We keep hearing the same thing from our welding dealers. Their customers, small steelwork shops, weld heavy brackets by hand and spend half the day turning them with a crane. I want a MIG/MAG welding cell: a six-axis robot arm on its stand, and beside it a two-axis positioner with a clamping fixture that turns each seam up. Figure on 100 cells a year. The control cabinet and welding source are bought separately.

The arm needs 1,994 mm from its first axis to the wrist centre, and 6 kg of torch and sensor, centred 167 mm beyond the wrist and 100 mm off its axis. It should repeat within 0.1 mm. The positioner takes 500 kg, centred up to 150 mm off the table's axis and 200 mm above the clamping surface. Work has a square 20 mm base 500 to 700 mm across and stands up to 700 mm tall. A quarter turn on either axis should take 3 s, and the far end may sink 2 mm at most under full load. Welding is at 350 A, the supply three-phase 200 V, protection IP54. Wire comes on EN ISO 544 spools, S 270 or S 300. Cables mustn't catch on the clamps. Everything bolted to the floor has to fit 2.5 by 1.5 m, and the lot should stay under 2.5 t.

Dealers' fitters do regular service with hand tools, with the robot on its stand and the fixture in place. Keep parts and our own hours under 70,000 euros. We have lathes, machining centres, a plate laser, a press brake, welding bays and a paint line, plus outside foundries, forges, gear cutters, moulders, platers and the usual drive suppliers. Our biggest mill takes a loose plate of 1.5 by 1 m, but no welded frame.

**Design reasoning**

**1. One column for the positioner, not two**
- A cradle between two columns would halve the overhang. But the fixture measures 1,380 mm across its corners, so with one 560 mm deep column it already takes 1,940 mm, more than the floor's 1.5 m side. Along the 2.5 m side the robot, which must stand clear of the swinging work, would no longer fit beside it.
- So a swing beam on one column carries a boom with the table at its end, and the two form an L. The robot's pedestal stands beside the column, and the feet cover 2,120 by 1,170 mm.
- The clamping surface lies 147 mm past the tilt axis. The corner of a 700 mm cube then swings at √(847² + 495²) = 981 mm. The axis is 1,010 mm high, which leaves 29 mm over the floor.

**2. Turning 500 kg**
- Tilt: the load's centre lies √(347² + 150²) = 378 mm off the axis, so 500 × 9.81 × 0.378 = 1,850 N m. A 14.3 N m motor, a 40:1 gearbox and an 18:122 gear pair are rated at 3,400 N m. The boom lies on the other side of the axis and balances part of the load.
- Table: 500 × 9.81 × 0.15 = 740 N m, against 1,150 N m from a 7.2 N m motor and a 201:1 cycloidal reducer. The reducer's main bearing sees about 2,500 N m and takes 4,000, so the table needs no other bearing.
- A jack screw under the tilt gearbox sets the mesh, whose teeth are cut for 0.06 mm of backlash.

**3. A column that doesn't nod**
- The load reaches 1.77 m from the column: 8.7 kN m. Beam, boom and fixture add about as much, so the slewing ring sees some 17 kN m. The hardest-pulled of its twelve M12 screws on a 605 mm circle takes 4 × 17 / (12 × 0.605) = 9.4 kN, or about 110 MPa on 84 mm².
- This moment pulls the front plate out above the axis and pushes it in below. The front is 25 mm thick, the other walls 10 mm. Two level ribs behind the ring tie the front to the other three walls. The sag is estimated at 1.8 mm.

**4. True faces on frames that no mill can take**
- Sending the weldments out to a floor borer would eat into the cost aim. Instead, grooves for the round seats are milled in the loose plates, and after welding 2 mm beds of steel-filled epoxy are cast in them against waxed masters.
- Column, beam and table drum get such round beds; the pedestal and the boom's joint get flat ones. The boom's flange is squared on four jack screws before its bed is cast.

**5. An arm without a balancer**
- Reach: 190 + 790 + √(1,000² + 170²) = 1,994 mm.
- Stretched out level, J2 holds an estimated (28 × 0.4 + 45 × 0.8 + 17 × 1.4 + 7 × 1.8 + 6 × 1.97) × 9.81 = 940 N m. Its reducer is rated at 1,070. A parallel link with a counterweight would relieve it, but adds links and joints that this load doesn't need.
- The feeder rides on the elbow, close to the torch. The spool stays on the turret: its 12.5 kg on the elbow would add 97 N m and use up most of J2's margin.
- J3 holds about 270 N m of its 410. With load and wrist, J5 holds about 17 N m of 28, and J4 at most about the same of its 43. J6 holds 6 × 9.81 × 0.1 = 6 N m of 12.
- Cycloidal reducers drive J1 to J3 and strain wave units J4 to J6, for low backlash. J1's motor stands beside its axis and drives through 26:84 gears, so that cables can rise through a 50 mm tube.

**6. A wrist built round the torch cable**
- A cable slung outside would sweep the clamps. The 35 mm torch cable therefore runs through J4, the forked forearm and a 38 mm tube in J6.
- No motor can then sit on the J6 axis. Its motor lies in the fork and drives by belt, mitre gears, a 20:56 gear pair and a 30:1 unit: 67:1 in all. J5 has a belt and a 100:1 unit.
- In J4 a fixed liner keeps the torch cable off the two flat motor cables, which lie in a 5 mm gap round it.

**7. 350 A that must not cross a bearing**
- Current returns through the fixture and table, whose joint faces stay unpainted, to a copper slip ring. Two 36 mm brushes each carry 175 A, about 17 A/cm². Two 35 mm² leads go on to the column.
- Torch, seam sensor and feeder sit on insulators.

**8. Clamping different bases**
- Four jaws on M16 spindles centre the base. Their faces stand 250 to 350 mm from the centre for the required work, and the slots allow 388. Straps on T-slotted bars hold it down.

**9. Stops that give way**
- J1 to J3 each end on a buffered pin of soft S355, 32 mm thick on J1 and J2 and 24 mm on J3. It bends in a runaway and is replaced, to spare the casting. It takes 2,200 J on J1 and J2, which bring 1,600 J at most, and 1,000 J on J3, which brings 350 J. Whether the cast lugs bear the heavy pin's force, up to 63 kN, has still to be worked out.

**Making, at 100 a year**
- Sand castings, with 1.5° draft and 3 mm of stock: ductile iron for base, turret and table drum; A356 for the links from the upper arm on, to spare J2. Die-casting tools would not pay at this number.
- Laser-cut S235 plate, welded: column, beam, boom, slip ring cover and, round a sawn square tube, the pedestal. The seal's seat in the slip ring cover is turned after welding, since a rolled band isn't round enough for it. Fixture: sawn tube and plate.
- Turned, hobbed and case-hardened 16MnCr5: the gears made to our own drawings.
- Turned or milled bar: hubs, flanges, spindles, jaws and the sensor's bracket. Acetal for the cable tubes in J4 and J6, phenolic laminate for the insulators of torch and sensor.
- Bought: eight servo motors in only four sizes, reducers, slewing ring, bearings, belts, seals, torch, sensor, feeder, brushes, sockets and cables.

**Assembly**
1. Weld, drill from jigs and paint; cast the beds of column, beam and pedestal.
2. Slip the guard's seal on the slewing ring, and bolt the ring to the beam and then to the column. Plug the key holes, cover the column's back-up cell, and add tilt drive and guard. Cast the boom's bed against its flange and bolt the boom on; cast the drum's bed, then add table drive, slip ring cover, table with its seal, brushes and fixture.
3. Join turret, J1 reducer and base on the bench. Set them on the pedestal and add the J1 motor.
4. Fit the J2 drive, upper arm, and elbow with its J3 drive, then the spool holder on the turret.
5. Join forearm, hub and J4 reducer; slide them into the elbow and bolt from behind. Add belt, cover and feeder.
6. Hang the wrist in the fork; fit its gears, motors with their cables plugged in, belts and covers.
7. Fit torch and sensor, route the other cables, set the tilt with its zero pin and the other axes on their marks.

**Service**
- J1 and the table have piped grease outlets, and J2's and J3's outlets lie behind caps on the upper arm. The brushes come out through a hatch in the boom, and brush dust is sucked out through their holes. Half of the tilt's guard comes off to grease the ring gear, and goes back on fresh sealant. The arm's back-up cell sits under its own cover outside the connector panel.

**Check against the brief**
- Reach 1,994 mm: met.
- 6 kg at the wrist: within every joint's rated torque, but J2 has only about 12% in hand, on estimated masses without the cables; their weight has to be added to the sum before release, and the drive tested.
- Repeatability 0.1 mm: to be tested.
- 500 kg at the given offsets: within the ratings of both drives and the table's bearing, but the slewing ring's rating for 17 kN m is still to be confirmed by its supplier.
- Base 500 to 700 mm, height 700 mm: met if the base is centred; the largest work then clears a level floor by 29 mm, or 27 mm after the sag.
- Quarter turn in 3 s: 2.0 s for tilt and 2.1 s for table, plus ramps; to be tested.
- Sag 2 mm: estimated 1.8 mm; to be tested early.
- 350 A and 200 V: met by the brushes, 2 × 250 = 500 A, and the 200 V motors; the torch is rated at just 350 A, so its duty cycle there and the feeder's current rating are still to be confirmed by their suppliers, and how warm the welding cables and the brushes under their closed cover get is to be tested.
- IP54: intended for motors, reducers, belts, sockets, the tilt's ring gear, the slip ring and the encoder back-up boards, to be tested. Left open, the last three would miss it. The tilt's guard therefore closes all round: its halves are set in soft butyl sealant against the column and each other, a rubber lip on the turning ring covers the (712 − 706) / 2 = 3 mm gap round it, and plugs fill the two key holes behind. A steel cover, bedded in the same sealant, closes the slip ring from the boom up to the table's rim. There a lip seal fills the (458 − 440) / 2 = 9 mm between them, and the cover carries the table's fixed zero mark. From the boom only a 0.1 mm gap round each brush leads in. The two back-up boards sit in hollows with open cable ways, so they are cast in resin, and the column's cell has a gasketed cover like the base's. Sealant fills the 5 mm grommet round each cell's two 2 mm leads. The seals add some drag, and brush dust has to be cleared from under the cover.
- Spools S 270 and S 300: both fit at their nominal sizes. The S 300 passes the wire guide by only 3 mm, so spools at the top of their tolerance are to be tried.
- Cables clear of clamps: the torch cable runs inside the arm but bows about 20 mm out of the fork, so it is to be tested. Missed for the sensor's leads, which loop outside the fork and wind on the torch mount as J6 turns. Before release they must go inside the arm as cores of the torch cable, since the 38 mm tube has no room beside it. Whether such cores bear J6's turning and the weld current's interference has to be worked out with the torch's supplier, and it may cost J6 part of its range. The model doesn't have this change yet: it still has the leads outside the arm. The harness, wire conduit, welding cable and gas hose loop outside the upper arm and elbow, and are to be tested too.
- Floor area: met, 2,120 by 1,170 mm of the 2,500 by 1,500 mm allowed.
- Mass 2.5 t: estimated 2.2 t; to be weighed.
- Service on site: provided for, to be tried. A bent J1 stop pin is the exception, as the turret must be lifted to change it; whether that will do for a repair after a runaway is to be asked of the buyer.
- 70,000 euros: not costed; parts and our own hours have to be priced before release. Resin beds, laser-cut plate, sand castings and shared motor sizes serve it.
- Another weak spot: the torch cable bends at R105 or more up to 110° of J5, but at an estimated R85 at 130°. Its life there must be tested.

design.py (build123d, millimetres) builds the pieces and their assembly, and ends with product, the parts list, where each made piece names the folder of its shop programs. Its other words: bodies: what moves as one, the first standing still; joins: how the copies of a body hold; joints: a tree, each at 0 in the pose drawn; stops: copies that meet at the end of a range; couples: gears, screws, belts and cables; cables: drawn only; order: each copy with the way it comes from, and how far; show: about six seconds of the product at work; stands: false if it is held, hung or bolted down; mounted: what a wall, door or bench holds; yearly: how many are made in a year; spec: the ratings, loads, sizes and flows of such a product; drives: what moves each axis; tools: tool points with their payload; unit: two parts of one bought reducer or screw. Part 1 of 6:

FILE: design.py
"""Arc welding cell: a six-axis hollow-wrist arm of 1,994 mm reach on its pedestal, and a two-axis L-type positioner with its fixture."""

import math
from bisect import bisect
from collections import defaultdict, namedtuple
from contextlib import contextmanager
from functools import cache
from itertools import accumulate

from build123d import *


# ---------------------------------------------------------------- Axes and pose
ROBOT_AT = (1280, -210, 1245)  # middle of the base's mounting face
SHOULDER_OUT, SHOULDER_UP = 190, 410
UPPER_ARM, ELBOW_UP, FOREARM = 790, 170, 1000
TILT_Z, TABLE_Y = 1010, -1620
POSE = {"J1": 74, "J2": 35, "J3": 23.5, "J4": -87, "J5": 28, "J6": -97}
LIMITS = {"J1": (-170, 170), "J2": (-92, 153), "J3": (-100, 75), "J4": (-190, 190), "J5": (-130, 130), "J6": (-360, 360)}

# ---------------------------------------------------------------- Screws and fits
# ISO 4762, by thread: pitch, head diameter, clearance hole, counterbore, key
Thread = namedtuple("Thread", "pitch head clear sink key")
M = {3: Thread(0.5, 5.5, 3.4, 6.5, 2.5), 4: Thread(0.7, 7, 4.5, 8, 3), 5: Thread(0.8, 8.5, 5.5, 10, 4), 6: Thread(1, 10, 6.6, 11, 5),
     8: Thread(1.25, 13, 9, 15, 6), 10: Thread(1.5, 16, 11, 18, 8), 12: Thread(1.75, 18, 13.5, 22, 10), 16: Thread(2, 24, 17.5, 30, 14),
     20: Thread(2.5, 30, 22, 34, 17)}
DRILL_POINT, JIG_POINT = 140, 118  # of carbide drills, and of those on the drill press
SLIP, PRESS, RING_FIT = 0.04, 0.08, 0.01  # off and on a shaft's diameter; the grip on a bearing's rings, more on the larger ones
STOCK, DRAFT = 3, 1.5  # of the sand castings
LEAD_IN = 1  # chamfer at the mouth of a seat
RUBBER_FIT, GASKET_T, GASKET_SQUEEZED = 0.3, 1, 0.8  # oversize of rubber-clad seals and caps; flat gaskets, free and fitted
CORD, CORD_GROOVE = 3, (4, 2.4)  # O-rings, and the width and depth of their grooves
# J1 to J3 each stop on a buffered pin that meets a cast lug. In a runaway its neck bends, and the pin is then renewed
# The heavy pin of J1 and J2 bends at 47 to 63 kN and takes 2200 J before its tip could slip over the lug. At full speed and reach, with the
# rated load and the motor still driving, either axis brings 1600 J at most. The light pin of J3 takes 1000 J, and that axis brings 350.
Stop = namedtuple("Stop", "d neck tip_d buffer pillar margin")  # the margin: degrees beyond the range
HEAVY_STOP, LIGHT_STOP = Stop(32, 30, 24, 20, 64, 1), Stop(24, 22, 20, 14, 50, 2)
STOP_SHANK, STOP_THREAD, BUFFER_D = 80, 20, 28  # the shank is a slip fit, and a screw keeps it in
MARK_D, MARK_DEPTH = 2.5, 1.5  # zero marks: in line, a pair tells the motor's turn, and the encoder gives the rest
SEAT_DEPTH, SEAT_FIT = 2, 0.06  # round seats in a weldment, and the play of what they centre
# No mill here takes a weldment, so its datum faces are beds of steel-filled epoxy, cast after welding against waxed masters
RESIN_T = 2
GROOVE_DEPTH = SEAT_DEPTH + RESIN_T  # milled in the loose plate, it dams the bed of a round seat
# Of each pair of 12 mm dowels one is a diamond pin with its lands across the line between them, so that the pitches may differ by 0.25
DOWEL_D, DOWEL_DEPTH, DIAMOND_D, DIAMOND_L, DIAMOND_LAND, DIAMOND_W = 12, 15, 11.94, 12, 2, 8
OUTLET_THREAD, PLUG_L = (10, 1), 8  # the piped grease outlets of J1 and the table, with DIN 906 plugs


def ring(count, circle, start=0, centre=(0, 0)):
    """Evenly spaced spots on a bolt circle."""
    turns = [math.radians(start + 360 * k / count) for k in range(count)]
    return [(centre[0] + circle / 2 * math.cos(t), centre[1] + circle / 2 * math.sin(t)) for t in turns]


def grid(us, vs):
    return [(u, v) for u in us for v in vs]


def shifted(spots, by):
    return [(u + by[0], v + by[1]) for u, v in spots]


def rect(u0, u1, v0, v1, radius=0):
    return [(u0, v0, radius), (u1, v0, radius), (u1, v1, radius), (u0, v1, radius)]


def polar(radius, angle):
    return radius * math.cos(math.radians(angle)), radius * math.sin(math.radians(angle))


# ---------------------------------------------------------------- Bought drives; the motors' flanges, spigots and shafts are standard
Servo = namedtuple("Servo", "flange pilot pilot_l circle screw plate shaft shaft_l key stator brake_d brake cap_d cap")
SERVO_176 = Servo(176, 114.3, 3, 200, 12, 18, 35, 55, 10, 120, 134, 65, 90, 45)  # 3 kW, 14.3 N m
SERVO_130 = Servo(130, 110, 5, 145, 8, 12, 22, 45, 6, 85, 112, 40, 80, 40)  # 1.5 kW, 7.2 N m
SERVO_60 = Servo(60, 50, 3, 70, 5, 8, 14, 30, 0, 65, 62, 35, 60, 30)  # 400 W, 1.27 N m
SERVO_40 = Servo(40, 30, 2.5, 46, 3, 7, 8, 25, 0, 67, 40, 32, 40, 24)  # 150 W, 0.48 N m
SHAFT_COLLAR, FLAT = 8, 1  # length of the shoulder on the keyed motor shafts; depth of the flat on the others, which drives a D-shaped bore

# z = 0 is the back of the flange and the output looks along +z; back: where the output's carrier begins
Reducer = namedtuple("Reducer", "flange_d flange pilot_d pilot nose_d nose out_d out back bore circle count screw out_circle out_count out_screw")
RV_100C = Reducer(250, 20, 199, 22, 199, 38, 176, 52, -14, 73, 233, 12, 10, 142, 9, 12)
RV_110E = Reducer(244, 22, 208, 48, 182, 36, 154, 44, -40, 48, 226, 12, 10, 120, 9, 12)
RV_160N = Reducer(238, 22, 202, 48, 182, 36, 154, 44, -40, 48, 222, 12, 10, 120, 9, 12)
RV_40E = Reducer(190, 20, 160, 36, 145, 32, 120, 40, -28, 28, 175, 8, 8, 90, 6, 12)
WAVE_40 = Reducer(166, 50, 110, 10, 150, 60, 134, 66, 26, 74, 140, 8, 8, 116, 8, 6)
WAVE_17 = Reducer(79, 8, 48, 3, 63, 34, 48, 40, 8, 8, 71, 6, 4, 27, 6, 5)
WAVE_32 = Reducer(124, 8, 100, 28, 96, 14, 84, 17, -22, 51, 112, 8, 4, 66, 6, 5)
GEARBOX = Reducer(190, 20, 130, 8, 170, 215, 50, 64, 0, 35, 215, 4, 12, 0, 0, 0)  # planetary: its shaft looks along -z
RECESS = 4  # depth of the seats that centre the reducers' outputs
RATIO = {"J1": 36.75, "J2": 111, "J3": 121, "J4": 50, "J5": 100, "J6": 30, "Tilt": 40, "Table": 201}


def case_spots(r, centre=(0, 0)):
    return ring(r.count, r.circle, 180 / r.count, centre)


def output_spots(r, centre=(0, 0)):
    return ring(r.out_count, r.out_circle, 0, centre)


def motor_spots(m, centre=(0, 0)):
    return ring(4, m.circle, 45, centre)


# Toothed belts: pitch, teeth of the belt, of the motor's pulley and of the driven one
Belt = namedtuple("Belt", "pitch teeth motor driven")
BELT_J4, BELT_J5, BELT_J6 = Belt(5, 100, 26, 56), Belt(3, 250, 24, 30), Belt(3, 297, 30, 24)
BELT_W, PULLEY_FACE, PULLEY_RIM, PULLEY_HUB = 9, 10.3, 1.2, 6
HTD = {3: (0.38, 1.3, 1, 0.8), 5: (0.57, 2.2, 1.5, 1.2)}  # pitch line over the pulley, groove depth, groove radius, belt's back


def pitch_radius(belt, teeth):
    return teeth * belt.pitch / (2 * math.pi)


def belt_span(belt):
    """The distance between the pulleys at which the belt is taut."""
    r1, r2 = pitch_radius(belt, belt.driven), pitch_radius(belt, belt.motor)
    span = belt.pitch * belt.teeth / 2
    for _ in range(12):
        a = math.asin((r1 - r2) / span)
        span = (belt.pitch * belt.teeth - r1 * (math.pi + 2 * a) - r2 * (math.pi - 2 * a)) / (2 * math.cos(a))
    return span


# ---------------------------------------------------------------- Pedestal
POST_W, POST_WALL, POST_R = 260, 8, 16
PEDESTAL_FOOT, PEDESTAL_FOOT_T, PEDESTAL_HOLE = 620, 25, 120
PEDESTAL_TOP, PEDESTAL_TOP_T, PEDESTAL_BED_BORE = 360, 20, 300
POST_L = ROBOT_AT[2] - PEDESTAL_FOOT_T - PEDESTAL_TOP_T - RESIN_T
GUSSET_H, GUSSET_TOP, GUSSET_FOOT, GUSSET_T = 580, 25, 175, 12
ANCHORS = ring(4, 520)

# ---------------------------------------------------------------- Base: z from its mounting face, the connector box toward -x
BASE_FOOT, BASE_FOOT_T, BASE_R, BASE_H = 356, 22, 176, 160
BASE_BOLTS = grid((-145, 145), (-145, 145))
BASE_DOWELS = [(98, 134), (-98, -134)]
DECK_UNDER, DECK_TOP, CELLAR_R, WELL_R = 72, 92, 163, 166  # the deck, and the rooms under and over it
BOX_X, BOX_W, BOX_OPENING = -250, 76, (-58, 58, 38, 142)
PANEL_T, PANEL_Z = 5, 92
PANEL_SCREWS = grid((-67, 67), (-56, 0, 56))
# No two sockets take the same plug
MOTOR_SOCKET, MAIN_SOCKET, USER_SOCKET, FEEDER_SOCKET, USER_THREAD = (0, -33), (-14, 20), (-51, 0), (24, 0), (12, 1)
HEAVY_FLANGE, HEAVY_HOLE, HEAVY_SCREWS = (113, 43, 5), (86, 35), grid((-51.5, 51.5), (-16, 16))  # EN 175301-801 housing, size 16 B
SOCKET_FLANGE, SOCKET_HOLE, SOCKET_SCREWS = 50.8, 42, grid((-19.85, 19.85), (-19.85, 19.85))  # MIL-DTL-5015 shell size 28
MOTOR_SOCKET_SCREWS, MAIN_SOCKET_SCREWS = shifted(HEAVY_SCREWS, MOTOR_SOCKET), shifted(SOCKET_SCREWS, MAIN_SOCKET)
FOOT_EARTH, DECK_EARTH, J1_DRAIN = (-160, 105), (0, 43), (0, -43)
DRAIN_Z, DRAIN_D, FITTING_L = 50, 8, 22  # a tube leads the old grease from under the deck to a plug in the side wall
BOARD_L, BOARD_W, BOARD_T, BOARD_AT, BOARD_LIFT = 80, 36, 1.6, (-14, 28), 30
BOARD_HOLES = grid((-35, 35), (-13, 13))
BOARD_CAST, BOARD_CAST_Z = (-30, 30, -19, 19), (-4, 6.6)  # the resin that seals a board, between its screws
# The cell sits outside the panel under a cover of its own, and is changed without opening the connector box
CELL_SCREW, CELL_WAY, CELL_WAY_D = (44, 21), (27, 33), 9
CELL_COVER_AT, CELL_COVER, CELL_ROOM, CELL_COVER_SCREWS = (38, 36), (48, 50, 21), (34, 45, 19), grid((-20.5, 20.5), (-6,))
J1_TUBE_D, J1_TUBE_BORE, J1_TUBE_SEAT, J1_TUBE_TOP = 60, 50, 61, 260
J1_STOP_R, J1_RIB, J1_LUG_T, J1_LUG_FOOT, J1_STOP_SCREW_Z = 147, 28, 18, 68, 184
J1_MARKS, J1_MARK_Z = (90, 101), (152, 172)  # angles; heights on the base and on the turret

# ---------------------------------------------------------------- Turret: x forward, y to the motors' side
J1_SEAT = DECK_TOP - RECESS + RV_100C.out
SKIRT_R, SKIRT_UNDER, SKIRT_TOP, J1_BOSS_R = 175, 163, 254, 128
CHAMBER = (165, 174, 236)  # radius, floor and roof of the gear chamber
J1_MODULE, J1_PINION, J1_WHEEL = 2, 26, 84
J1_MOTOR_X, J1_MOTOR_Z = -J1_MODULE * (J1_PINION + J1_WHEEL) / 2, 258
J1_PAD = (-184, -42, 72)
J1_HUB_D, J1_HUB_TOP, J1_HUB_SCREWS = 96, 171, ring(6, 84)
J1_TEETH_Z, J1_TEETH_W = 211, 18
J1_BEARING, J1_BEARING_Z, FLOAT = (70, 90, 10), 231, 0.5  # a second bearing floats by so much, and its outer ring slides
J1_BEARING_SEAT = J1_BEARING[1] + RING_FIT
J1_SEAL_D, J1_SEAL_Z, J1_SEAL_W = 80, 242, 8
SPOT_Z, J1_GREASE = SKIRT_TOP - 4, grid((-85,), (112, -112))  # spot faces on the skirt; inlet and vent
SHOULDER = (SHOULDER_OUT, SHOULDER_UP)
J2_BOSS_R, J2_RIM_Y, J2_MOTOR_Y, J2_RIM_BORE = 134, -68, 50, 247
ARM_FACE = -70  # the upper arm's inner face
J2_SEAT = ARM_FACE - RECESS + RV_110E.out
# height, back, front, right side, left side, fullness
RISER = [(170, 40, 160, -56, 56, 3), (205, 40, 182, -62, 88, 3), (250, 52, 222, -64, 104, 3), (290, 64, 262, -64, 68, 3.5),
         (320, 70, 290, -64, 45, 4), (360, 76, 310, -63, 42, 4), (410, 80, 316, -62, 40, 4)]
RISER_ROOM = [(190, 60, 150, -50, 60, 3), (220, 60, 182, -53, 82, 3), (250, 64, 208, -54, 90, 3), (276, 72, 232, -53, 64, 3.3)]
SPOOL_PAD_Y, SPOOL_PAD_SCREWS = 180, grid((-28, 28), (192, 228))
J2_GREASE = (SHOULDER_OUT + 97, SHOULDER_UP)  # inlet
J2_BLOCK = (165, 215, 530, 556)  # the block on top of the shoulder
J2_MARK_Y, ARM_MARK_Y = -62, -82
TURRET_CLIP, TURRET_CLIP_TURN = (-20, -146), 140

# ---------------------------------------------------------------- Upper arm: z from J2 to J3
ARM_BACK, ARM_MID, ARM_WALL = -174, -122, 7
# station, back, front
ARM_ROWS = [(25, -104, 104), (70, -97, 97), (130, -86, 86), (200, -77, 77), (290, -70, 70), (450, -65, 65), (650, -62, 62), (770, -68, 68)]
ARM_HUBS = [(0, 112, 95, RV_110E), (UPPER_ARM, 90, 73, RV_40E)]  # station, radius, radius of the screw pocket, reducer
ARM_FLOOR, CAP_T = -96, 3
ARM_SLOTS, ARM_SLOT = (290, 560), (46, 120)  # where the harness goes in and out
ARM_CLIPS = [(42, 180), (30, 670)]
ARM_EARTH = (-40, 200)
J2_STOP_R, J2_STOP_LEAD, J3_STOP_R = 168, 1, 122  # the stop pins in its inner face stand in pillars that tie both walls
ARM_STOPS = {HEAVY_STOP: polar(J2_STOP_R, 90 - J2_STOP_LEAD), LIGHT_STOP: (0, UPPER_ARM - J3_STOP_R)}
STOP_SCREW_Y = ARM_FACE - STOP_SHANK - 13  # with its screw out, a bent pin is driven out through the screw's hole
ARM_SCOOP, ARM_SCOOP_DEPTH = (-46, 46, 176, 300), 6  # in the inner face, where it passes the turret

# ---------------------------------------------------------------- Elbow: x along the forearm, origin on J3
J3_SEAT = ARM_FACE - RECESS + RV_40E.out
J3_BOSS_R, J3_MOTOR_Y = 100, 90
J3_GREASE, J3_MARK_Y = (-73, 0), -24  # inlet; zero mark
NECK = [(-20, 99), (150, 99), (150, 150), (278, 150), (278, 92, 20), (62, -76)]
NECK_Y, NECK_ROUND = (-30, 84), 16
NECK_ROOM = [(108, 62, 8), (172, 62), (172, 110), (250, 110), (250, 84), (108, -16, 8)]
J4_R, J4_BACK, J4_FLOOR, J4_FRONT, J4_ROOM_R = 102, 140, 160, 291, 86
WING_FRONT, WING_FOOT = 152, 106
WING = [(50, 232), (186, 190, 14), (186, 111, 14), (50, WING_FOOT + 1)]
WING_ROOM = [(50, 214), (176, 182, 9), (176, 116, 9), (50, 113)]
J4_PAD, J4_BLOCK, J4_PAD_W = (196, 282, 260, 280), (204, 228, 270, 302), 28  # on top of the housing
J4_AXIS = (0, ELBOW_UP)
J4_BELT_SLOPE = -9
J4_MOTOR = (polar(belt_span(BELT_J4), J4_BELT_SLOPE)[0], ELBOW_UP + polar(belt_span(BELT_J4), J4_BELT_SLOPE)[1])
J4_CASE_ANGLES = (0, 45, 135, 180, 225, 315)
J4_CASE_SPOTS = [polar(WAVE_40.circle / 2, a) for a in J4_CASE_ANGLES]
J4_BEARING = (150, 176, 13)
J4_SEAT = J4_BEARING[1] + RING_FIT
J4_HUB_SCREWS = ring(6, 66)
J4_OUT_X, J4_PULLEY_X, J4_TEETH_W = J4_FLOOR + WAVE_40.out, 120, 12
J4_TUBE_D, J4_TUBE_BORE, J4_TUBE_FLANGE, J4_TUBE_SCREWS, J4_HUB_FLOOR = 54, 50, 3, ring(3, 66), 12
J4_HUB_BORE = J4_TUBE_D + 0.3  # the acetal tube grows in it when the joint is warm
LINER_D, LINER_BORE, LINER_PRESS = 40, 37, 0.2  # it guards the torch cable in J4
LINER_LAND, FLAT_WAY = 12, (21.9, 130, 6)  # the tube's land that centres the liner's tip; radius, angle and width of its window for the flat cables
BELT_COVER_T, BELT_COVER_FLOOR, BELT_COVER_ROOM_R, J4_SEAL_D, J4_SEAL_W = 28, 6, 82, 62, 4
BELT_COVER_X, J4_TUBE_END = J4_BACK - GASKET_SQUEEZED - BELT_COVER_T, J4_OUT_X + J4_HUB_FLOOR + 3
BELT_COVER_SCREWS = [(0, 262), (-80, 216), (-88, 143), (82, 214), (181, 151)]
PLATFORM, PLATFORM_Y, PLATFORM_TOP = (-135, 70), (-32, 130), 102
PLATFORM_SCREWS = grid((-110, 48), (-10, 60))

# ---------------------------------------------------------------- Forearm: origin at the wrist centre, J5 along y
ROOT_X, ROOT_R, ROOT_PILOT = -695, 102, 150
ROOT_SCREWS = ring(8, 188, 22.5)
# station, half width, half height, fullness
TUBE = [(-704, 102, 102, 2), (-680, 102, 102, 2), (-668, 94, 94, 2), (-648, 90, 90, 2), (-565, 90, 90, 2), (-525, 89, 84, 2.2),
        (-480, 86, 62, 3), (-455, 78, 52, 3.5)]
TUBE_ROOM = [(-682, 72, 72, 2), (-650, 82, 82, 2), (-565, 82, 82, 2), (-528, 81, 76, 2.2), (-485, 68, 52, 3), (-450, 58, 42, 3.5)]
TUBE_LUG, TUBE_LUG_W = [(-690, -86), (-690, -142, 4), (-680, -142, 4), (-662, -104), (-662, -86)], 14
TUBE_PAD, TUBE_PAD_W = [(-675, -85), (-675, -103), (-560, -103, 6), (-544, -85)], 24
FORK_BACK, FORK_BACK_H, FORK_R, FORK_W, FORK_RIM = -478, 60, 52, 98, 9
GAP_W, GAP_END, GAP_NOSE, GAP_KNEE, WEB_Y, TRUNNION_BOSS_Y = 64, -250, 44, -115, 72, -82
CABLE_HOLE_D, CABLE_HOLE_Z, CABLE_BUSH_BORE, CABLE_BUSH_L = 50, 18, 45, 12
TORCH_CABLE_D, CABLE_BOW = 35, (-125, 0, 56)
CABLE_WAVE = [(-754, 0, 0), (-602, -62, -8), (-410, 44, 20), (-274, 0, 19)]  # its crests; it stores the length that J5 draws
WRIST_MOTOR_Z = -22
J5_MOTOR = (-math.sqrt(belt_span(BELT_J5) ** 2 - WRIST_MOTOR_Z ** 2), WRIST_MOTOR_Z)
J6_MOTOR = (-math.sqrt(belt_span(BELT_J6) ** 2 - WRIST_MOTOR_Z ** 2), WRIST_MOTOR_Z)
MOTOR_PLATE, MOTOR_PLATE_SLOTS = (44, 24.5, 4), [(-35, -11), (-35, 11), (35, 0)]  # half length, half width, thickness; clear of the belt
COVER_T, COVER_HUMP, COVER_SEAT = 16, 24, 6
J5_BEARING, J5_BEARING_Y = (60, 78, 10), -70
J5_SEAT = J5_BEARING[1] - 2 * RING_FIT


def fork_height(x):
    """Half the height of the fork, which tapers to its round tips."""
    return FORK_R + (FORK_BACK_H - FORK_R) * x / FORK_BACK


COVER_SCREWS = [(x, side * (fork_height(x) - FORK_RIM / 2)) for x in (-405, -265, -125) for side in (-1, 1)] + [
    polar(FORK_R - FORK_RIM / 2, a) for a in (-72, 72)]

# ---------------------------------------------------------------- Wrist: x along J6
CHEEK_R, CHEEK_Y, SLOT_W, SLOT_END = 44, 62, 21, 38
DRUM_R, DRUM_BACK, DRUM_FLOOR, DRUM_FRONT = 62, 44, 56, 100
J5_OUT_Y, J5_SCREW_Y = 40, 28
CHAMBER_D, TRUNNION_SCREWS = 38, ring(4, 48, 45)
J6_MODULE, J6_PINION, J6_WHEEL, MITRE_TEETH = 1, 20, 56, 18
COUNTER_Y = -J6_MODULE * (J6_PINION + J6_WHEEL) / 2
BEARING_608 = (8, 22, 7)
SEAT_608 = BEARING_608[1] - RING_FIT
MITRE_BACK, J6_TEETH_X, J6_TEETH_W, J6_WHEEL_BORE = 21, 58, 10, 48
J6_TUBE_D, J6_TUBE_BORE, J6_FLARE = 42, 38, (1.2, 16)  # it guards the torch cable, which bends over its long flare
J6_WAY, J6_INPUT_BORE = J6_TUBE_D + 0.6, J6_TUBE_D + 2  # the wrist steadies the guard tube, and the fast input clears it
COUNTER_BEARINGS, CROSS_BEARINGS = (MITRE_BACK, DRUM_FLOOR - BEARING_608[2]), (COUNTER_Y - MITRE_BACK, TRUNNION_BOSS_Y + BEARING_608[2])
KEEPERS, KEEPER_T = grid((COUNTER_Y,), (-14.2, 14.2)), 0.8  # washers that lap over the pinion's outer bearing
BELT_Y = 85  # inner edge of the wrist pulleys' teeth
NOSE_T, FLANGE_D, FLANGE_X, FLANGE_PILOT, FLANGE_SPIGOT = 12, 110, 130, 50, 3
FLANGE_SCREWS, MOUNT_SCREWS = ring(4, 98), ring(4, 98, 45)  # no screw reaches through the insulator from torch to flange
# A dowel clocks the flange on the reducer, the insulator on the flange and the torch on the insulator
TOOL_DOWEL, OUTPUT_PIN, FLANGE_PIN, MOUNT_PIN = (5, 12), polar(33, 30), polar(49, 20), polar(49, 200)
INSERT_D, INSERT_L, J6_MARK = 8, 10, 45  # brass inserts take the torch's screws; the angle of the zero marks

# ---------------------------------------------------------------- Torch, sensor, feeder and spool
INSULATOR_D, INSULATOR_T, INSULATOR_GRIP, MOUNT_GRIP = 116, 20, 12, 9.5
MOUNT_X, MOUNT_END, BOOT_END, HOLDER_END = FLANGE_X + INSULATOR_T, 198, 258, 298
NECK_D, NECK_BEND_X, NECK_BEND, NOZZLE_L = 22, 530, 28, 66
CLAMP_X, CLAMP_L, CLAMP_W, CLAMP_T, CLAMP_GAP, CLAMP_SCREWS = 318, 26, 26, 17, 0.5, grid((0,), (-19, 19))
SENSOR, SENSOR_AT, SENSOR_LEAN, SENSOR_SCREWS = (92, 132, 44), (20, 140), -12, [(0, 92), (0, 116)]
SENSOR_ARM, SENSOR_ARM_T = SENSOR_SCREWS[1][1] + 12, 10  # the arm is cranked, so that the sensor looks along the plane of the nozzle
SENSOR_WINDOW = (-44, 40, 10, 34)
# A laminate plate and two collared bushes keep the sensor's case and screens off the torch's neck
SENSOR_PAD, SENSOR_PAD_T, SENSOR_BUSH_D = (-19, 19, 62, 134), 3, 8.5
FEEDER, FEEDER_FEET = (-152, 58, -112, 70, 126, 288), grid((-164, 70), (-80, 40))
FEEDER_PLATE_T, FEEDER_SPACER, FEEDER_FOOT_T, BUSH_D, BUSH_COLLAR = 10, 10, 6, 9, 3  # spacers and collared bushes insulate the feet
FEEDER_PLATE = [(-178, -100, 8), (84, -100, 8), (84, 130, 8), (-145, 130, 8), (-145, 60), (-178, 60, 8)]
JUNCTION, JUNCTION_SCREWS = (-176, -140, -62, 40, 58), grid((-164,), (-45, 10))  # where the harness fans out
SPOOL_Z, SPOOL_D, SPOOL_BORE, SPOOL_Y, SPOOL_W = 335, 270, 50.5, 352, 100  # EN ISO 544 spool S 270; holder and hood take an S 300 too, 300 x 103
DRAG_T, DRAG_SQUEEZED = 3, 2.4  # the felt washer that keeps the spool from running on
DRAG_SPRING, DRAG_FREE, DRAG_L, DRAG_STUB = (28, 2.5), 29, 21, 20  # presses the floating cap on the spool with 65 N, on an S 300 with 90
CAP_HUB, CAP_FLOOR, CAP_POCKET = 20, 4, 32
CAP_PIN, CAP_DOWEL, CAP_DOWEL_OUT = (20.5, 0), (5, 20), 12  # a dowel keeps the cap from turning with the spool
BRACKET_T, BRACKET_END = 8, 322
SPINDLE_SCREWS = grid((-16, 16), (0,))
HOOD_R, HOOD_T, HOOD_W, HOOD_ARC = 164, 3, 125, 359
GUIDE_STUB = 11  # it and its nut stay 3 clear of an S 300
HOOD_SEAM, HOOD_OUTLET = 90, 138  # angles: of the seam, and from there to the wire's outlet
GUIDE_LEAN = 40  # the wire leaves a full coil at 50 degrees to the hood's radius and an empty one at 28

# ---------------------------------------------------------------- Positioner column: y = 0 is its front
COLUMN_W, COLUMN_D, COLUMN_TOP, COLUMN_FRONT_T, SHEET = 900, 560, 1460, 25, 10
BED_T, COLUMN_FOOT_T, COLUMN_FOOT = 25, 20, (-515, 515, -75, 635)
COLUMN_Z = BED_T + COLUMN_FOOT_T
COLUMN_BOLTS = [(x, y) for x, y in grid((-483, 0, 483), (-42, 280, 602)) if (x, y) != (0, 280)]
DOOR, DOOR_T = (-370, 370, 420, 1380), 3
DOOR_SCREWS = grid((-355, 355), (435, 900, 1365))
LIFT_X, LIFT_Y, LUG_T, LUG = 370, 300, 25, [(-85, 0), (85, 0), (42, 62, 8), (-42, 62, 8)]
PORT, PORT_SCREWS = (105, 345, 130, 250), grid((115, 335), (140, 190, 240))
PORT_SOCKETS, GLAND_HOLE = grid((153, 201, 249, 297), (198,)), 32.4
PORT_BARRELS = {"Return socket": 34, "Tilt socket": 30, "Table socket": 26, "Encoder socket": 22}  # each takes only its own plug
TOP_OVERHANG = 6
COLUMN_HOLES, COLUMN_HOLE_D = grid((-256, 256), (472,)), 80
COLUMN_EARTH = (380, 150)
COLUMN_BOARD, COLUMN_CELL = (200, 600), (272, 614)  # back-up for the positioner's encoders, inside the front
COLUMN_CELL_COVER = (COLUMN_CELL[0] + CELL_COVER_AT[0] - CELL_SCREW[0], COLUMN_CELL[1] - CELL_COVER_AT[1] + CELL_SCREW[1])
CELL_COVER_WAY = (-9, -3)  # where the cell's leads leave this cover
TILT_HOLE, BUSH_WALL = 300, 8
COLUMN_CLIP, BEAM_CLIP, BOOM_CLIP = (250, 880), (-250, 30), (215, 30)
COLUMN_RIBS, RIB_SNIPE = (825, 1255), 20  # two level ribs tie the front to the other walls behind the slewing ring; their corners clear the welds
RIB_WAY, RIB_WAY_D, RIB_WAY_BORE = (222, 65), 60, 54  # the table's cables pass the lower rib in a grommet
ZERO_PIN, ZERO_PIN_HOLE = (-400, -250), 8.02  # a pin through the column's front and the beam's back sets the tilt's zero
TILT_MODULE, TILT_PINION, TILT_WHEEL = 6, 18, 122
TILT_HUB, GEARBOX_KEY = (-15, 40), 14
# The gearbox slides in a milled slot, which takes the mesh's side force, and a jack screw under it sets and keeps the backlash
TILT_THINNING, GEARBOX_PLAY, JACK, JACK_Y = 0.03, 1.5, (60, 30, 25), 12
PINION_DROP = TILT_MODULE * (TILT_PINION + TILT_WHEEL) / 2
SLEW_BORE, SLEW_RACE, SLEW_NOSE, SLEW_H, SLEW_TEETH = 572, 644, 706, 70, (12, 58)
SLEW_INNER, SLEW_OUTER, SLEW_HEAD = ring(12, 605, 15), ring(12, 680, 15), 28
KEY_HOLES, KEY_HOLE_D, RACE_NIPPLE = SLEW_OUTER[::6], 26, (302, 0)  # from inside the column a key reaches each outer screw as the beam turns
GUARD_R, LOBE_R, LOBE_DROP, GUARD_H, GUARD_T = 420, 240, 375, 60, 3
GUARD_POSTS = [(45, 392), (195, -425), (45, -588)]

# ---------------------------------------------------------------- Swing beam and its arm: origin on the tilt axis
BEAM_W, BEAM_X, BEAM_PLATE, BEAM_FRONT = 378, (-720, 400), 20, -289
BEAM_NOSE = (342, -175)  # where the chamfer leaves the front and meets the end
BEAM_WINDOW, BEAM_COVER_SCREWS = (-270, 250, -295, 295), grid((-290, 0, 272), (-318, 318))
EYE_Y, EYE_Z = -135, 225
BOOM_W, BOOM_FLANGE_T, BOOM_FLANGE_X = 315, 25, -365
BOOM_SEAT, BOOM_JACKS = BEAM_FRONT - RESIN_T, grid((-707, -380), (-348, 348))
BOOM_ROOT = BOOM_SEAT - BOOM_FLANGE_T
BOOM_FACE, BOOM_END, BOOM_KNEE, BOOM_BACK = -225, -1847, -1330, -700
BOOM = [(BOOM_BACK, BOOM_ROOT), (BOOM_BACK, -1590), (-410, BOOM_END), (BOOM_FACE, BOOM_END), (BOOM_FACE, BOOM_KNEE), (-385, BOOM_ROOT)]
BOOM_BOLTS = grid((-685, -595, -505, -415), (-348, 348))
BOOM_HOLE, BOOM_HOLE_D, BOOM_DOWELS = (-545, 0), 150, grid((-640,), (-348, 348))
HATCH_Y, HATCH, HATCH_SCREWS = -1400, (150, 180), grid((-138, 138), (-168, 168))
MOTOR_HATCH = (-400, -1530)  # a second hatch, in the underside beside the table's motor

# ---------------------------------------------------------------- Table and fixture: z along the table's axis, from the drum's seat
DRUM_FLANGE_D, DRUM_D, DRUM_H, TABLE_MOTOR_Z = 330, 264, 154, 30
DRUM_SCREWS, TABLE_GREASE = ring(8, 298, 22.5), (0, -85)  # the inlet lies toward the hatch
TABLE_BORE, TABLE_CAP_L, TABLE_CAP_COLLAR = 60, 12, 3
OUTLET_PIPE_L, OUTLET_WAY = 135, 22  # the old grease rises from the table's cap through the fixture to a plug above the diagonals
TABLE_D, TABLE_T, TABLE_SEAT, TABLE_Z, TABLE_SCREWS = 440, 35, 21, DRUM_H + RV_160N.out - RECESS, ring(8, 360, 22.5)
TABLE_DOWELS = ring(2, 410, 22.5)
SLIP_RING, SLIP_RING_T, SLIP_RING_SCREWS = (300, 444), 5, ring(8, 324)
BRUSHES, BRUSH_D, BRUSH_L, BRUSH_SEAT, HOLDER_L = ring(2, 404, 90), 36, 40, 137, 214
# Each holder is screwed on from inside the boom, and comes out through a hatch with its spring, brush and lead
HOLDER_D, HOLDER_FOOT, HOLDER_FOOT_T, HOLDER_BORE, BRUSH_WAY, HOLDER_SCREWS = 46, 72, 10, 14, 47, grid((-29.5, 29.5), (0,))
HOLDER_Z, BRUSH_TERMINAL = SEAT_DEPTH - BEAM_PLATE - HOLDER_FOOT_T, (17, 20)
# The slip ring's cover stands on the boom, and its seal runs on the table's rim, which is masked from the paint
RING_COVER_D, RING_COVER_BORE, RING_COVER_TOP, RING_COVER_SCREWS = 464, 336, TABLE_Z + 17, ring(4, 390, 45)
RING_COVER_H = RING_COVER_TOP - SEAT_DEPTH - DOOR_T
FIXTURE_PLATE_D, FIXTURE_PLATE_T = 460, 20
FRAME_Z, FRAME_R, FRAME_TUBE, FRAME_WALL = TABLE_Z + TABLE_T + FIXTURE_PLATE_T, 685, 90, 4
HEAVY_WALL, HEAVY_R = 8, 12  # of the diagonals, which are tapped, and the slides, which carry the jaws
SIDE_W, SIDE_H, SIDE_OUT = 60, 30, (FRAME_R + FRAME_TUBE / 2) / math.sqrt(2)
SLIDE_W, SLIDE_H, SLIDE_START, SLIDE_END, SLIDE_END_T = 100, 120, 125, SIDE_OUT - SIDE_W, 25
BAR, BAR_SCREWS, BAR_GRIP, BAR_STUD = (300, 675, 100, 35), (340, 645), 3.7, 425  # the screws' heads lie under the slot's floor
BAR_GROOVE, BAR_UNDERCUT = (14, 23), (24, 10)  # DIN 650 T-slot 14: width and depth; width and height
T_NUT = (13.7, 22, 16, 8)  # DIN 508 M12 x 14: width of neck and foot, height, height of the foot
STUD_L, CLAMP_WASHER = 90, (13, 35, 5)  # DIN 6340
STRAP, STRAP_HEEL, STRAP_SLOT, STRAP_SWING = (-78, 56, 50, 20), 38, (-52, 16, 15), -35
JAW, JAW_SLOT = (48, 24, 64, 30), (198, 436)  # length, width of the tongue, width and height of the head
JAW_PIN, JAW_PIN_AT = (12, 45), (12, -HEAVY_WALL - 6.4)  # runs under the slide's top and keeps the jaw from tipping
KEYHOLE_X = 212  # where that pin drops in, under the work
SPINDLE_DROP, TONGUE_H = 52, 68  # under the slide's top
SPINDLE_SEAT, SPINDLE_START, SPINDLE_THREAD_END = SLIDE_END + SLIDE_END_T, 236, 444
SPINDLE_BLOCK_SCREWS = grid((-24, 24), (0,))
HANDWHEEL_D, HANDWHEEL_Z, SPINDLE_PIN = 90, 24, 34

# ---------------------------------------------------------------- The work, a welded bracket: x and y across the fixture's slides
WORK_T, WORK_X, WORK_Y, WORK_H = 20, 310, 250, 625
WORK_CORNER, WORK_HOLE = [(WORK_X, 40), (343, 226), (246, 324), (170, WORK_Y)], (-224, 151)
WORK_WEB = [(0, -300), (105, -384), (225, -455, 40), (275, -458), (WORK_H, -265), (WORK_H, -10), (430, 135), (0, 300)]
WORK_WEB_HOLES = [(81, -132), (167, -81), (229, -146), (313, -96), (374, -163), (456, -113), (515, -176), (596, -127), (158, -279), (303, -287),
                  (358, -323), (244, -390)]
WORK_RIB, WORK_RIB_HOLES = [(0, 0), (WORK_H, 0), (WORK_H, 15), (230, 232), (0, 236)], [(160, 195), (283, 125), (273, 35)]
WORK_END, WORK_END_HOLE = [(-265, 10), (-245, -30), (-25, -195), (-10, 10)], (-75, -85)


# ================================================================ Features
def seat(way, level, u=0, v=0):
    """A plane that looks along way, such as "-Y", at that level; u and v are the other two coordinates, in their order."""
    k, origin, normal = "XYZ".index(way[1]), [u, v], [0, 0, 0]
    origin.insert(k, level)
    normal[k] = 1 if way[0] == "+" else -1
    return Plane(tuple(origin), x_dir=(0, 1, 0) if k == 0 else (1, 0, 0), z_dir=tuple(normal))


def seats(way, level, spots):
    return [seat(way, level, *spot) for spot in spots]


def across(axis, level):
    """The sketch plane square to an axis, with the other two coordinates in their order."""
    return {"X": Plane.YZ.offset(level), "Y": Plane.XZ.offset(-level), "Z": Plane.XY.offset(level)}[axis]


def outline(corners, plane=Plane.XY):
    """A polygon; a corner's third number is its radius or, if negative, its chamfer."""
    area = sum(a[0] * b[1] - b[0] * a[1] for a, b in zip(corners, [*corners[1:], corners[0]]))
    with BuildSketch(plane) as sketch:
        Polygon(*[c[:2] for c in corners[::1 if area > 0 else -1]], align=None)
        for u, v, size in (c for c in corners if len(c) > 2 and c[2]):
            corner = sketch.vertices().sort_by_distance((u, v, 0))[0]
            fillet(corner, size) if size > 0 else chamfer(corner, -size)
    return sketch.sketch


def slab(corners, axis, start, end, mode=Mode.ADD, taper=0):
    """Extrudes a polygon along an axis."""
    way = Vector(*[math.copysign(axis == name, end - start) for name in "XYZ"])
    extrude(outline(corners, across(axis, start)), amount=abs(end - start), dir=way, taper=taper, mode=mode)


def drafted(corners, axis, start, end, parting=0, mode=Mode.ADD):
    """A slab that narrows both ways from the mould's parting."""
    with BuildPart(mode=Mode.PRIVATE) as block:
        slab(corners, axis, parting, start, taper=DRAFT)
        slab(corners, axis, parting, end, taper=DRAFT)
    add(block.part, mode=mode)


def turned(profile, planes=Plane.XY, mode=Mode.ADD):
    """Revolves (radius, height) corners about the z of one plane or of several."""
    with BuildPart(mode=Mode.PRIVATE) as round_part:
        revolve(outline(profile, Plane.XZ), Axis.Z)
    add([Location(p) * round_part.part for p in (planes if isinstance(planes, list) else [planes])], mode=mode)


def disc(d, start, end, planes=Plane.XY, mode=Mode.ADD, bore=0):
    turned(rect(bore / 2, d / 2, start, end), planes, mode)


def bored(planes, d, depth, above=0):
    """Flat-bottomed holes under the planes."""
    disc(d, -depth, above, planes, Mode.SUBTRACT)


def lead_in(planes, d):
    turned([(0, 0), (d / 2 + LEAD_IN, 0), (d / 2, -LEAD_IN), (0, -LEAD_IN)], planes, Mode.SUBTRACT)


def ring_groove(bore, level):
    """For an O-ring in a face that looks along +z."""
    disc(bore + 2 * CORD_GROOVE[0], level - CORD_GROOVE[1], level, mode=Mode.SUBTRACT, bore=bore)


def stop_lug(centre, angle, way, inner, outer, thick):
    """The outline of a lug that a stop pin's buffer meets at that angle from +z toward +x, as it turns that way."""
    (oz, ox), head = polar(1, angle), BUFFER_D / 2
    return [(centre[0] + r * ox + t * oz, centre[1] + r * oz - t * ox, 3) for r, t, _ in rect(inner, outer, way * head, way * (head + thick))]


def drill_tip(d, depth, angle=DRILL_POINT):
    return [(d / 2, -depth), (0, -depth - d / 2 / math.tan(math.radians(angle / 2)))]


def drilled(planes, d, depth, above=0, angle=JIG_POINT):
    turned([(0, above), (d / 2, above), *drill_tip(d, depth, angle)], planes, Mode.SUBTRACT)


def radial(radius, angle, level, frame=Plane.XY):
    """A plane that looks outward from a round body about the frame's z."""
    return Plane(frame.location * Plane((*polar(radius, angle), level), x_dir=(0, 0, 1), z_dir=(*polar(1, angle), 0)).location)


def marked(planes):
    drilled(planes, MARK_D, MARK_DEPTH, 2)


def stop_hole(plane, stop):
    bored(plane, stop.d, STOP_SHANK)
    lead_in(plane, stop.d)


def tapped(planes, size, depth, above=0):
    """Blind threads, drilled three pitches deeper."""
    core = size - M[size].pitch
    core = round(core + 0.01, 1)
    turned([(0, above), (size / 2, above), (size / 2, -depth), (core / 2, -depth), *drill_tip(core, depth + 3 * M[size].pitch)], planes, Mode.SUBTRACT)


def sunk(planes, size, grip, above):
    """Screw holes with a counterbore; the planes lie under the heads."""
    t = M[size]
    turned([(0, above), (t.sink / 2, above), (t.sink / 2, 0), (t.clear / 2, 0), (t.clear / 2, -grip), (0, -grip)], planes, Mode.SUBTRACT)


def pierced(spots, d, thickness):
    """Holes through a plate that lies on z = 0."""
    bored(seats("+Z", thickness, spots), d, thickness)


def gear_outline(module, teeth, backlash, level, exact=False):
    """Involute teeth of 20 degrees, the first on +x. Unless they are exact, the flanks are arcs."""
    pitch, angle = module * teeth / 2, math.radians(20)
    base, tip, root = pitch * math.cos(angle), pitch + module, pitch - 1.25 * module
    involute = lambda r: math.sqrt((r / base) ** 2 - 1) - math.acos(base / r)
    half = lambda r: math.degrees((math.pi * module / 2 - backlash) / (2 * pitch) + involute(pitch) - involute(max(r, base)))
    foot = max(base, root)
    sweep = math.degrees(0.38 * module / root) * (foot > root)  # of the root's fillet, where the flank ends above it
    edges = []
    for k in range(teeth):
        at = lambda r, side, k=k, more=0: polar(r, 360 * k / teeth + side * (half(r) + more))
        for side in (-1, 1):
            flank = [at(foot + (tip - foot) * (i / 6) ** 2, side) for i in range(7)]
            edges.append(Edge.make_spline([Vector(p) for p in flank]) if exact else Edge.make_three_point_arc(flank[0], at((foot + tip) / 2, side), flank[-1]))
            if foot > root:
                edges.append(Edge.make_bezier(at(root, side, k, sweep), at(root, side), at(foot, side), weights=[1, math.sqrt(0.5), 1]))
        edges += [Edge.make_line(at(tip, -1), at(tip, 1)), Edge.make_line(at(root, 1, k, sweep), at(root, -1, k + 1, sweep))]
    return Plane.XY.offset(level) * Face(Wire.combine(edges)[0])


def toothed(module, teeth, start, end, thinning=None):
    extrude(gear_outline(module, teeth, thinning or 0.06 * module, start, bool(thinning)), amount=end - start, dir=(0, 0, 1))


def section(x, y0, y1, z0, z1, n, mid):
    """The outline across x: y0 to y1 wide at height mid, z0 to z1 high; n is 2 for an ellipse, 8 nearly square. Both halves lean in by the draft."""
    y, half, edges = (y0 + y1) / 2, (y1 - y0) / 2, []
    for high in (z1 - mid, z0 - mid):
        lean = math.tan(math.radians(DRAFT)) * abs(high) * min(1, n - 2)
        turns = [k * math.pi / 400 for k in range(401)]
        rise = [abs(math.sin(t)) ** (2 / n) if 0 < k < 400 else 0 for k, t in enumerate(turns)]
        fine = [Vector(x, y + (half - lean * r) * math.copysign(abs(math.cos(t)) ** (2 / n), math.cos(t)), mid + high * r) for t, r in zip(turns, rise)]
        run = [0, *accumulate((b - a).length for a, b in zip(fine, fine[1:]))]
        spots = [(bisect(run, s := run[-1] * k / 16) - 1, s) for k in range(1, 16)]
        points = [fine[0], *(fine[i] + (fine[i + 1] - fine[i]) * ((s - run[i]) / (run[i + 1] - run[i])) for i, s in spots), fine[-1]]
        ways = [Vector(0, -lean, way * high).normalized() * (run[-1] / 16) for way in (1, -1)]
        edges.append(Edge.make_spline(points, ways, parameters=list(range(17)), scale=False))
    return Wire(edges)


def flowing(rows, mid=0, at=Plane.XY, count=22):
    """A smooth solid through rows (x, y0, y1, z0, z1, n), lofted at even steps along curves that never overshoot them."""
    steps = [math.hypot(b[0] - a[0], max(abs(v - u) for u, v in zip(a[1:5], b[1:5]))) for a, b in zip(rows, rows[1:])]
    rates = [[(v - u) / h for u, v in zip(a, b)] for a, b, h in zip(rows, rows[1:], steps)]
    slopes = [rates[0], *([2 * p * q / (p + q) if p * q > 0 else 0 for p, q in zip(a, b)] for a, b in zip(rates, rates[1:])), rates[-1]]
    wires = []
    for i in range(count):
        s, k = i * sum(steps) / (count - 1), 0
        while k < len(steps) - 1 and s > steps[k]:
            s, k = s - steps[k], k + 1
        t, h = s / steps[k], steps[k]
        row = [(1 + 2 * t) * (1 - t) ** 2 * a + t * (1 - t) ** 2 * h * p + t * t * (3 - 2 * t) * b + t * t * (t - 1) * h * q
               for a, b, p, q in zip(rows[k], rows[k + 1], slopes[k], slopes[k + 1])]
        wires.append(at * section(*row, mid))
    return Solid.make_loft(wires)


UPRIGHT = Plane((0, 0, 0), x_dir=(0, 0, 1), z_dir=(0, 1, 0))  # for bodies that run along z and are parted across y
CUT = Mode.SUBTRACT

# ================================================================ Castings: each has a skin with its machining stock, cores, and the machined piece
@cache
def base_skin():
    parting = BASE_FOOT_T + 2
    with BuildPart() as skin:
        slab(rect(-BASE_FOOT / 2, BASE_FOOT / 2, -BASE_FOOT / 2, BASE_FOOT / 2, 14), "Z", parting, -STOCK, taper=DRAFT)
        turned([(0, parting), (BASE_R + 1, parting), (BASE_R - 2, BASE_H + STOCK), (0, BASE_H + STOCK)])
        box = rect(BOX_X - 2 * STOCK, -100, -BOX_W - 2, BOX_W + 2, 4)
        drafted(box, "Z", parting - 6, BASE_H + STOCK, parting)
    return skin.part


@cache
def base_cores():
    with BuildPart() as lower:
        turned([(0, -45), (CELLAR_R - 7, -45), (CELLAR_R - 5, 14), (CELLAR_R, 24), (CELLAR_R, DECK_UNDER - 2, 8), (J1_TUBE_SEAT / 2 - STOCK, DECK_UNDER - 2),
                (J1_TUBE_SEAT / 2 - STOCK, DECK_TOP + STOCK), (0, DECK_TOP + STOCK)])
        y0, y1, z0, z1 = BOX_OPENING
        slab(rect(y0, y1, z0, z1, 8), "X", BOX_X - 40, -BASE_R - 2)
        slab(rect(y0, y1, z0, DECK_UNDER - 3, 8), "X", -BASE_R - 10, -140)
    with BuildPart() as well:
        turned([(0, DECK_TOP + STOCK), (WELL_R - 1, DECK_TOP + STOCK, 8), (WELL_R, BASE_H + STOCK), (WELL_R - 2, BASE_H + 45), (0, BASE_H + 45)])
        # The J1 stop lug stands on a broad foot and flares into the wall
        edge, top, half, foot = HEAVY_STOP.d / 2 - J1_STOP_R, SKIRT_UNDER - HEAVY_STOP.neck, J1_LUG_T / 2, J1_LUG_FOOT / 2
        flank = [(edge, half, 3), (-CELLAR_R, half, BUFFER_D / 2 + 2), (-CELLAR_R, foot, 0), (-BASE_R, foot, 0)]
        slab(flank + [(x, -y, r) for x, y, r in flank[::-1]], "Z", DECK_TOP, top, CUT)
        slab(rect(-BASE_R, edge, -foot, foot, 5), "Z", DECK_TOP, top - HEAVY_STOP.buffer - 3, CUT)
    return [lower.part, well.part]


BASE_MARKS = [radial(BASE_R - 2, angle, J1_MARK_Z[0]) for angle in J1_MARKS]
J1_OUTLET = seat("-Y", -BASE_R - 1, J1_DRAIN[0], DRAIN_Z)


def make_base():
    with BuildPart() as base:
        add(base_skin())
        add(base_cores(), mode=CUT)
        slab(rect(-300, 200, -200, 200), "Z", 0, -10, CUT)
        slab(rect(-300, 200, -200, 200), "Z", BASE_H, BASE_H + 10, CUT)
        slab(rect(-100, 100, 0, 200), "X", BOX_X, BOX_X - 20, CUT)
        bored(seat("+Z", DECK_TOP + 5), RV_100C.out_d, 5 + RECESS)
        bored(seat("+Z", DECK_TOP), J1_TUBE_SEAT, 30)
        bored(seat("-Z", DECK_UNDER), RV_100C.out_d, 0, 5)
        bored(seats("-Z", DECK_UNDER, output_spots(RV_100C)), M[12].clear, 20)
        sunk(seats("+Z", BASE_FOOT_T, BASE_BOLTS), 16, BASE_FOOT_T, 5)
        drilled(seats("-Z", 0, BASE_DOWELS), 12.02, 14, angle=DRILL_POINT)
        tapped(seats("-X", BOX_X, [(u, PANEL_Z + v) for u, v in PANEL_SCREWS]), 5, 11)
        bored([seat("-Z", DECK_UNDER, *J1_DRAIN), J1_OUTLET], OUTLET_THREAD[0], 20)
        tapped([seat("-Z", DECK_UNDER, *DECK_EARTH), seat("+Z", BASE_FOOT_T + 2, *FOOT_EARTH)], 5, 7)
        marked(BASE_MARKS)
    return base.part


@cache
def turret_skin():
    with BuildPart() as skin:
        turned([(0, J1_SEAT - 9), (J1_BOSS_R + STOCK, J1_SEAT - 9), (J1_BOSS_R + STOCK, SKIRT_UNDER - 9), (SKIRT_R, SKIRT_UNDER - 9),
                (SKIRT_R, SKIRT_TOP + 2, 16), (0, SKIRT_TOP + 2)])
        # The flat faces fall away from the parting by the draft
        slab([(-200, SKIRT_TOP - 4), (0, SKIRT_TOP), (200, SKIRT_TOP - 4), (200, 300), (-200, 300)], "X", -200, 200, CUT)
        slab([(-200, J1_SEAT - 1), (0, J1_SEAT - 5), (200, J1_SEAT - 1), (200, 100), (-200, 100)], "X", -200, 200, CUT)
        with BuildPart(mode=CUT):
            slab([(-200, SKIRT_UNDER - 1), (0, SKIRT_UNDER - 5), (200, SKIRT_UNDER - 1), (200, 100), (-200, 100)], "X", -200, 200)
            disc(2 * (J1_BOSS_R + STOCK), 90, SKIRT_UNDER, mode=CUT)
        add(flowing(RISER, at=UPRIGHT))
        fillet(skin.edges(Select.NEW).filter_by(lambda e: e.center().Z > SKIRT_UNDER), 14)
        x0, x1, half = J1_PAD
        drafted(rect(x0, x1, SKIRT_UNDER + 6, J1_MOTOR_Z + 5, 5), "Y", -half, half)
        slab(rect(-44, 44, 176, 244, 8), "Y", 130, SPOOL_PAD_Y + STOCK, taper=DRAFT)
        turned([(0, J2_RIM_Y - STOCK), (J2_BOSS_R - 2, J2_RIM_Y - STOCK), (J2_BOSS_R, 0), (J2_BOSS_R - 1, J2_MOTOR_Y - 12), (J2_BOSS_R - 12, J2_MOTOR_Y - 4),
                (J2_BOSS_R - 13, J2_MOTOR_Y + STOCK), (0, J2_MOTOR_Y + STOCK)], seat("+Y", 0, *SHOULDER))
        drafted(rect(*J2_BLOCK, 4), "Y", -52, 6)
        for limit, way, reach in zip(LIMITS["J2"], (-1, 1), (12, 6)):  # the front lug is a low pad on the riser
            drafted(stop_lug(SHOULDER, limit + J2_STOP_LEAD + way * HEAVY_STOP.margin, way, J2_BOSS_R - 14, J2_STOP_R + reach, 36), "Y", ARM_FACE + HEAVY_STOP.neck, 6)
    return skin.part


@cache
def turret_cores():
    radius, floor, roof = CHAMBER
    with BuildPart() as chamber:
        throat, neck = RV_100C.pilot_d / 2 - STOCK, J1_SEAL_D / 2 - 5
        boss = J1_BEARING[1] / 2 + 9
        turned([(0, J1_SEAT - 50), (throat, J1_SEAT - 50), (throat, floor), (radius, floor, 8), (radius, roof, 12), (boss + 2, roof), (boss, J1_BEARING_Z),
                (neck, J1_BEARING_Z), (neck, J1_MOTOR_Z + 45), (0, J1_MOTOR_Z + 45)])
        disc(SERVO_130.pilot - 2 * STOCK, roof - 20, J1_MOTOR_Z + 45, seat("+Z", 0, J1_MOTOR_X))
        add(flowing(RISER_ROOM, at=UPRIGHT, count=10))
        slab(rect(J1_STOP_R - J1_RIB, radius + 100, -J1_RIB, J1_RIB, 16), "Z", floor - 5, SKIRT_UNDER + STOP_SHANK + 8, CUT)  # the rib that holds the stop pin
    with BuildPart() as shoulder:
        rim, bore, pilot = J2_RIM_BORE / 2 - STOCK, RV_110E.pilot_d / 2 - STOCK, SERVO_176.pilot / 2 - STOCK
        turned([(0, J2_RIM_Y - 45), (rim - 2, J2_RIM_Y - 45), (rim, J2_SEAT - STOCK), (bore, J2_SEAT - STOCK), (bore, 21), (pilot + 18, 21), (pilot, 34),
                (pilot - 1.5, J2_MOTOR_Y + 45), (0, J2_MOTOR_Y + 45)], seat("+Y", 0, *SHOULDER))
    return [chamber.part, shoulder.part]


TURRET_MARKS = [*(radial(SKIRT_R, angle, J1_MARK_Z[1]) for angle in J1_MARKS), seat("+X", SHOULDER_OUT + J2_BOSS_R - 2, J2_MARK_Y, SHOULDER_UP)]
J1_STOP, J1_STOP_SCREW = seat("-Z", SKIRT_UNDER, J1_STOP_R), seat("+X", SKIRT_R, 0, J1_STOP_SCREW_Z)


def make_turret():
    with BuildPart() as turret:
        add(turret_skin())
        add(turret_cores(), mode=CUT)
        # J1: the seats of reducer, bearing and seal from below, the motor's pad above
        turned([(0, 120), (200, 120), (200, SKIRT_UNDER), (J1_BOSS_R, SKIRT_UNDER), (J1_BOSS_R, J1_SEAT), (RV_100C.pilot_d / 2, J1_SEAT),
                (RV_100C.pilot_d / 2, CHAMBER[1] + 2), (0, CHAMBER[1] + 2)], mode=CUT)
        lead_in(seat("-Z", J1_SEAT), RV_100C.pilot_d)
        tapped(seats("-Z", J1_SEAT, case_spots(RV_100C)), 10, 18)
        stop_hole(J1_STOP, HEAVY_STOP)
        bored(J1_STOP_SCREW, 8, SKIRT_R - J1_STOP_R)
        slab(rect(-200, -30, -90, 90), "Z", J1_MOTOR_Z, J1_MOTOR_Z + 10, CUT)
        bored(seat("+Z", J1_MOTOR_Z, J1_MOTOR_X), SERVO_130.pilot, 7)
        lead_in(seat("+Z", J1_MOTOR_Z, J1_MOTOR_X), SERVO_130.pilot)
        tapped(seats("+Z", J1_MOTOR_Z, motor_spots(SERVO_130, (J1_MOTOR_X, 0))), 8, 15)
        bored(seat("-Z", J1_BEARING_Z), J1_BEARING_SEAT, J1_BEARING[2] + FLOAT)
        lead_in(seat("-Z", J1_BEARING_Z), J1_BEARING_SEAT)
        bored(seat("-Z", J1_BEARING_Z), J1_SEAL_D, J1_SEAL_Z + J1_SEAL_W - J1_BEARING_Z)
        bored(seats("+Z", SPOT_Z, [TURRET_CLIP, *J1_GREASE]), 28, 0, 4)
        tapped(seat("+Z", SPOT_Z, *TURRET_CLIP), 6, 8)
        bored(seats("+Z", SPOT_Z, J1_GREASE), 6, 20)
        # J2: the reducer's seat on the right, the motor's on the left
        right, left = seat("-Y", J2_RIM_Y, *SHOULDER), seat("+Y", J2_MOTOR_Y, *SHOULDER)
        bored(right, 2 * J2_BOSS_R + 2, 0, 10)
        bored(right, J2_RIM_BORE, J2_SEAT - J2_RIM_Y)
        bored(right, RV_110E.pilot_d, J2_SEAT - J2_RIM_Y + RV_110E.pilot + 2)
        lead_in(seat("-Y", J2_SEAT, *SHOULDER), RV_110E.pilot_d)
        tapped(seats("-Y", J2_SEAT, case_spots(RV_110E, SHOULDER)), 10, 21)
        bored(left, 2 * (J2_BOSS_R - 12), 0, 30)
        bored(left, SERVO_176.pilot, 20)
        lead_in(left, SERVO_176.pilot)
        tapped(seats("+Y", J2_MOTOR_Y, motor_spots(SERVO_176, SHOULDER)), 12, 20)
        bored(seat("+Y", J2_MOTOR_Y, *J2_GREASE), 6, 30)
        slab(rect(-60, 60, 170, 250), "Y", SPOOL_PAD_Y, SPOOL_PAD_Y + 10, CUT)
        tapped(seats("+Y", SPOOL_PAD_Y, SPOOL_PAD_SCREWS), 8, 10)
        marked(TURRET_MARKS)
    return turret.part


def arm_scoop(wall):
    x0, x1, z0, z1 = ARM_SCOOP
    face = ARM_FACE - 3
    rims = [outline(rect(x0 - k, x1 + k, z0 - k, z1 + 2 * k, 42 + k), across("Y", y)) for k, y in ((wall + 2, face + 1), (wall - 12, face - ARM_SCOOP_DEPTH - wall))]
    loft(rims, ruled=True, mode=CUT)


@cache
def upper_arm_skin():
    with BuildPart() as skin:
        add(flowing([(z, back, front, ARM_BACK + 2, ARM_FACE - 3, 8) for z, back, front in ARM_ROWS], ARM_MID, UPRIGHT))
        arm_scoop(0)
        for z, radius, _, _ in ARM_HUBS:
            turned([(0, ARM_FACE + STOCK), (radius - 6, ARM_FACE + STOCK), (radius - 1.5, ARM_FACE - 6), (radius, ARM_MID), (radius - 1.5, ARM_BACK - STOCK),
                    (0, ARM_BACK - STOCK)], seat("+Y", 0, 0, z))
        turned([(0, -6), (13, -6), (11, STOCK), (0, STOCK)], seats("-Y", ARM_BACK, [*ARM_CLIPS, ARM_EARTH]))
        for stop, spot in ARM_STOPS.items():
            turned([(0, -14), (stop.pillar / 2 + 1, -14), (stop.pillar / 2 - 1, STOCK), (0, STOCK)], seat("+Y", ARM_FACE, *spot))
    return skin.part
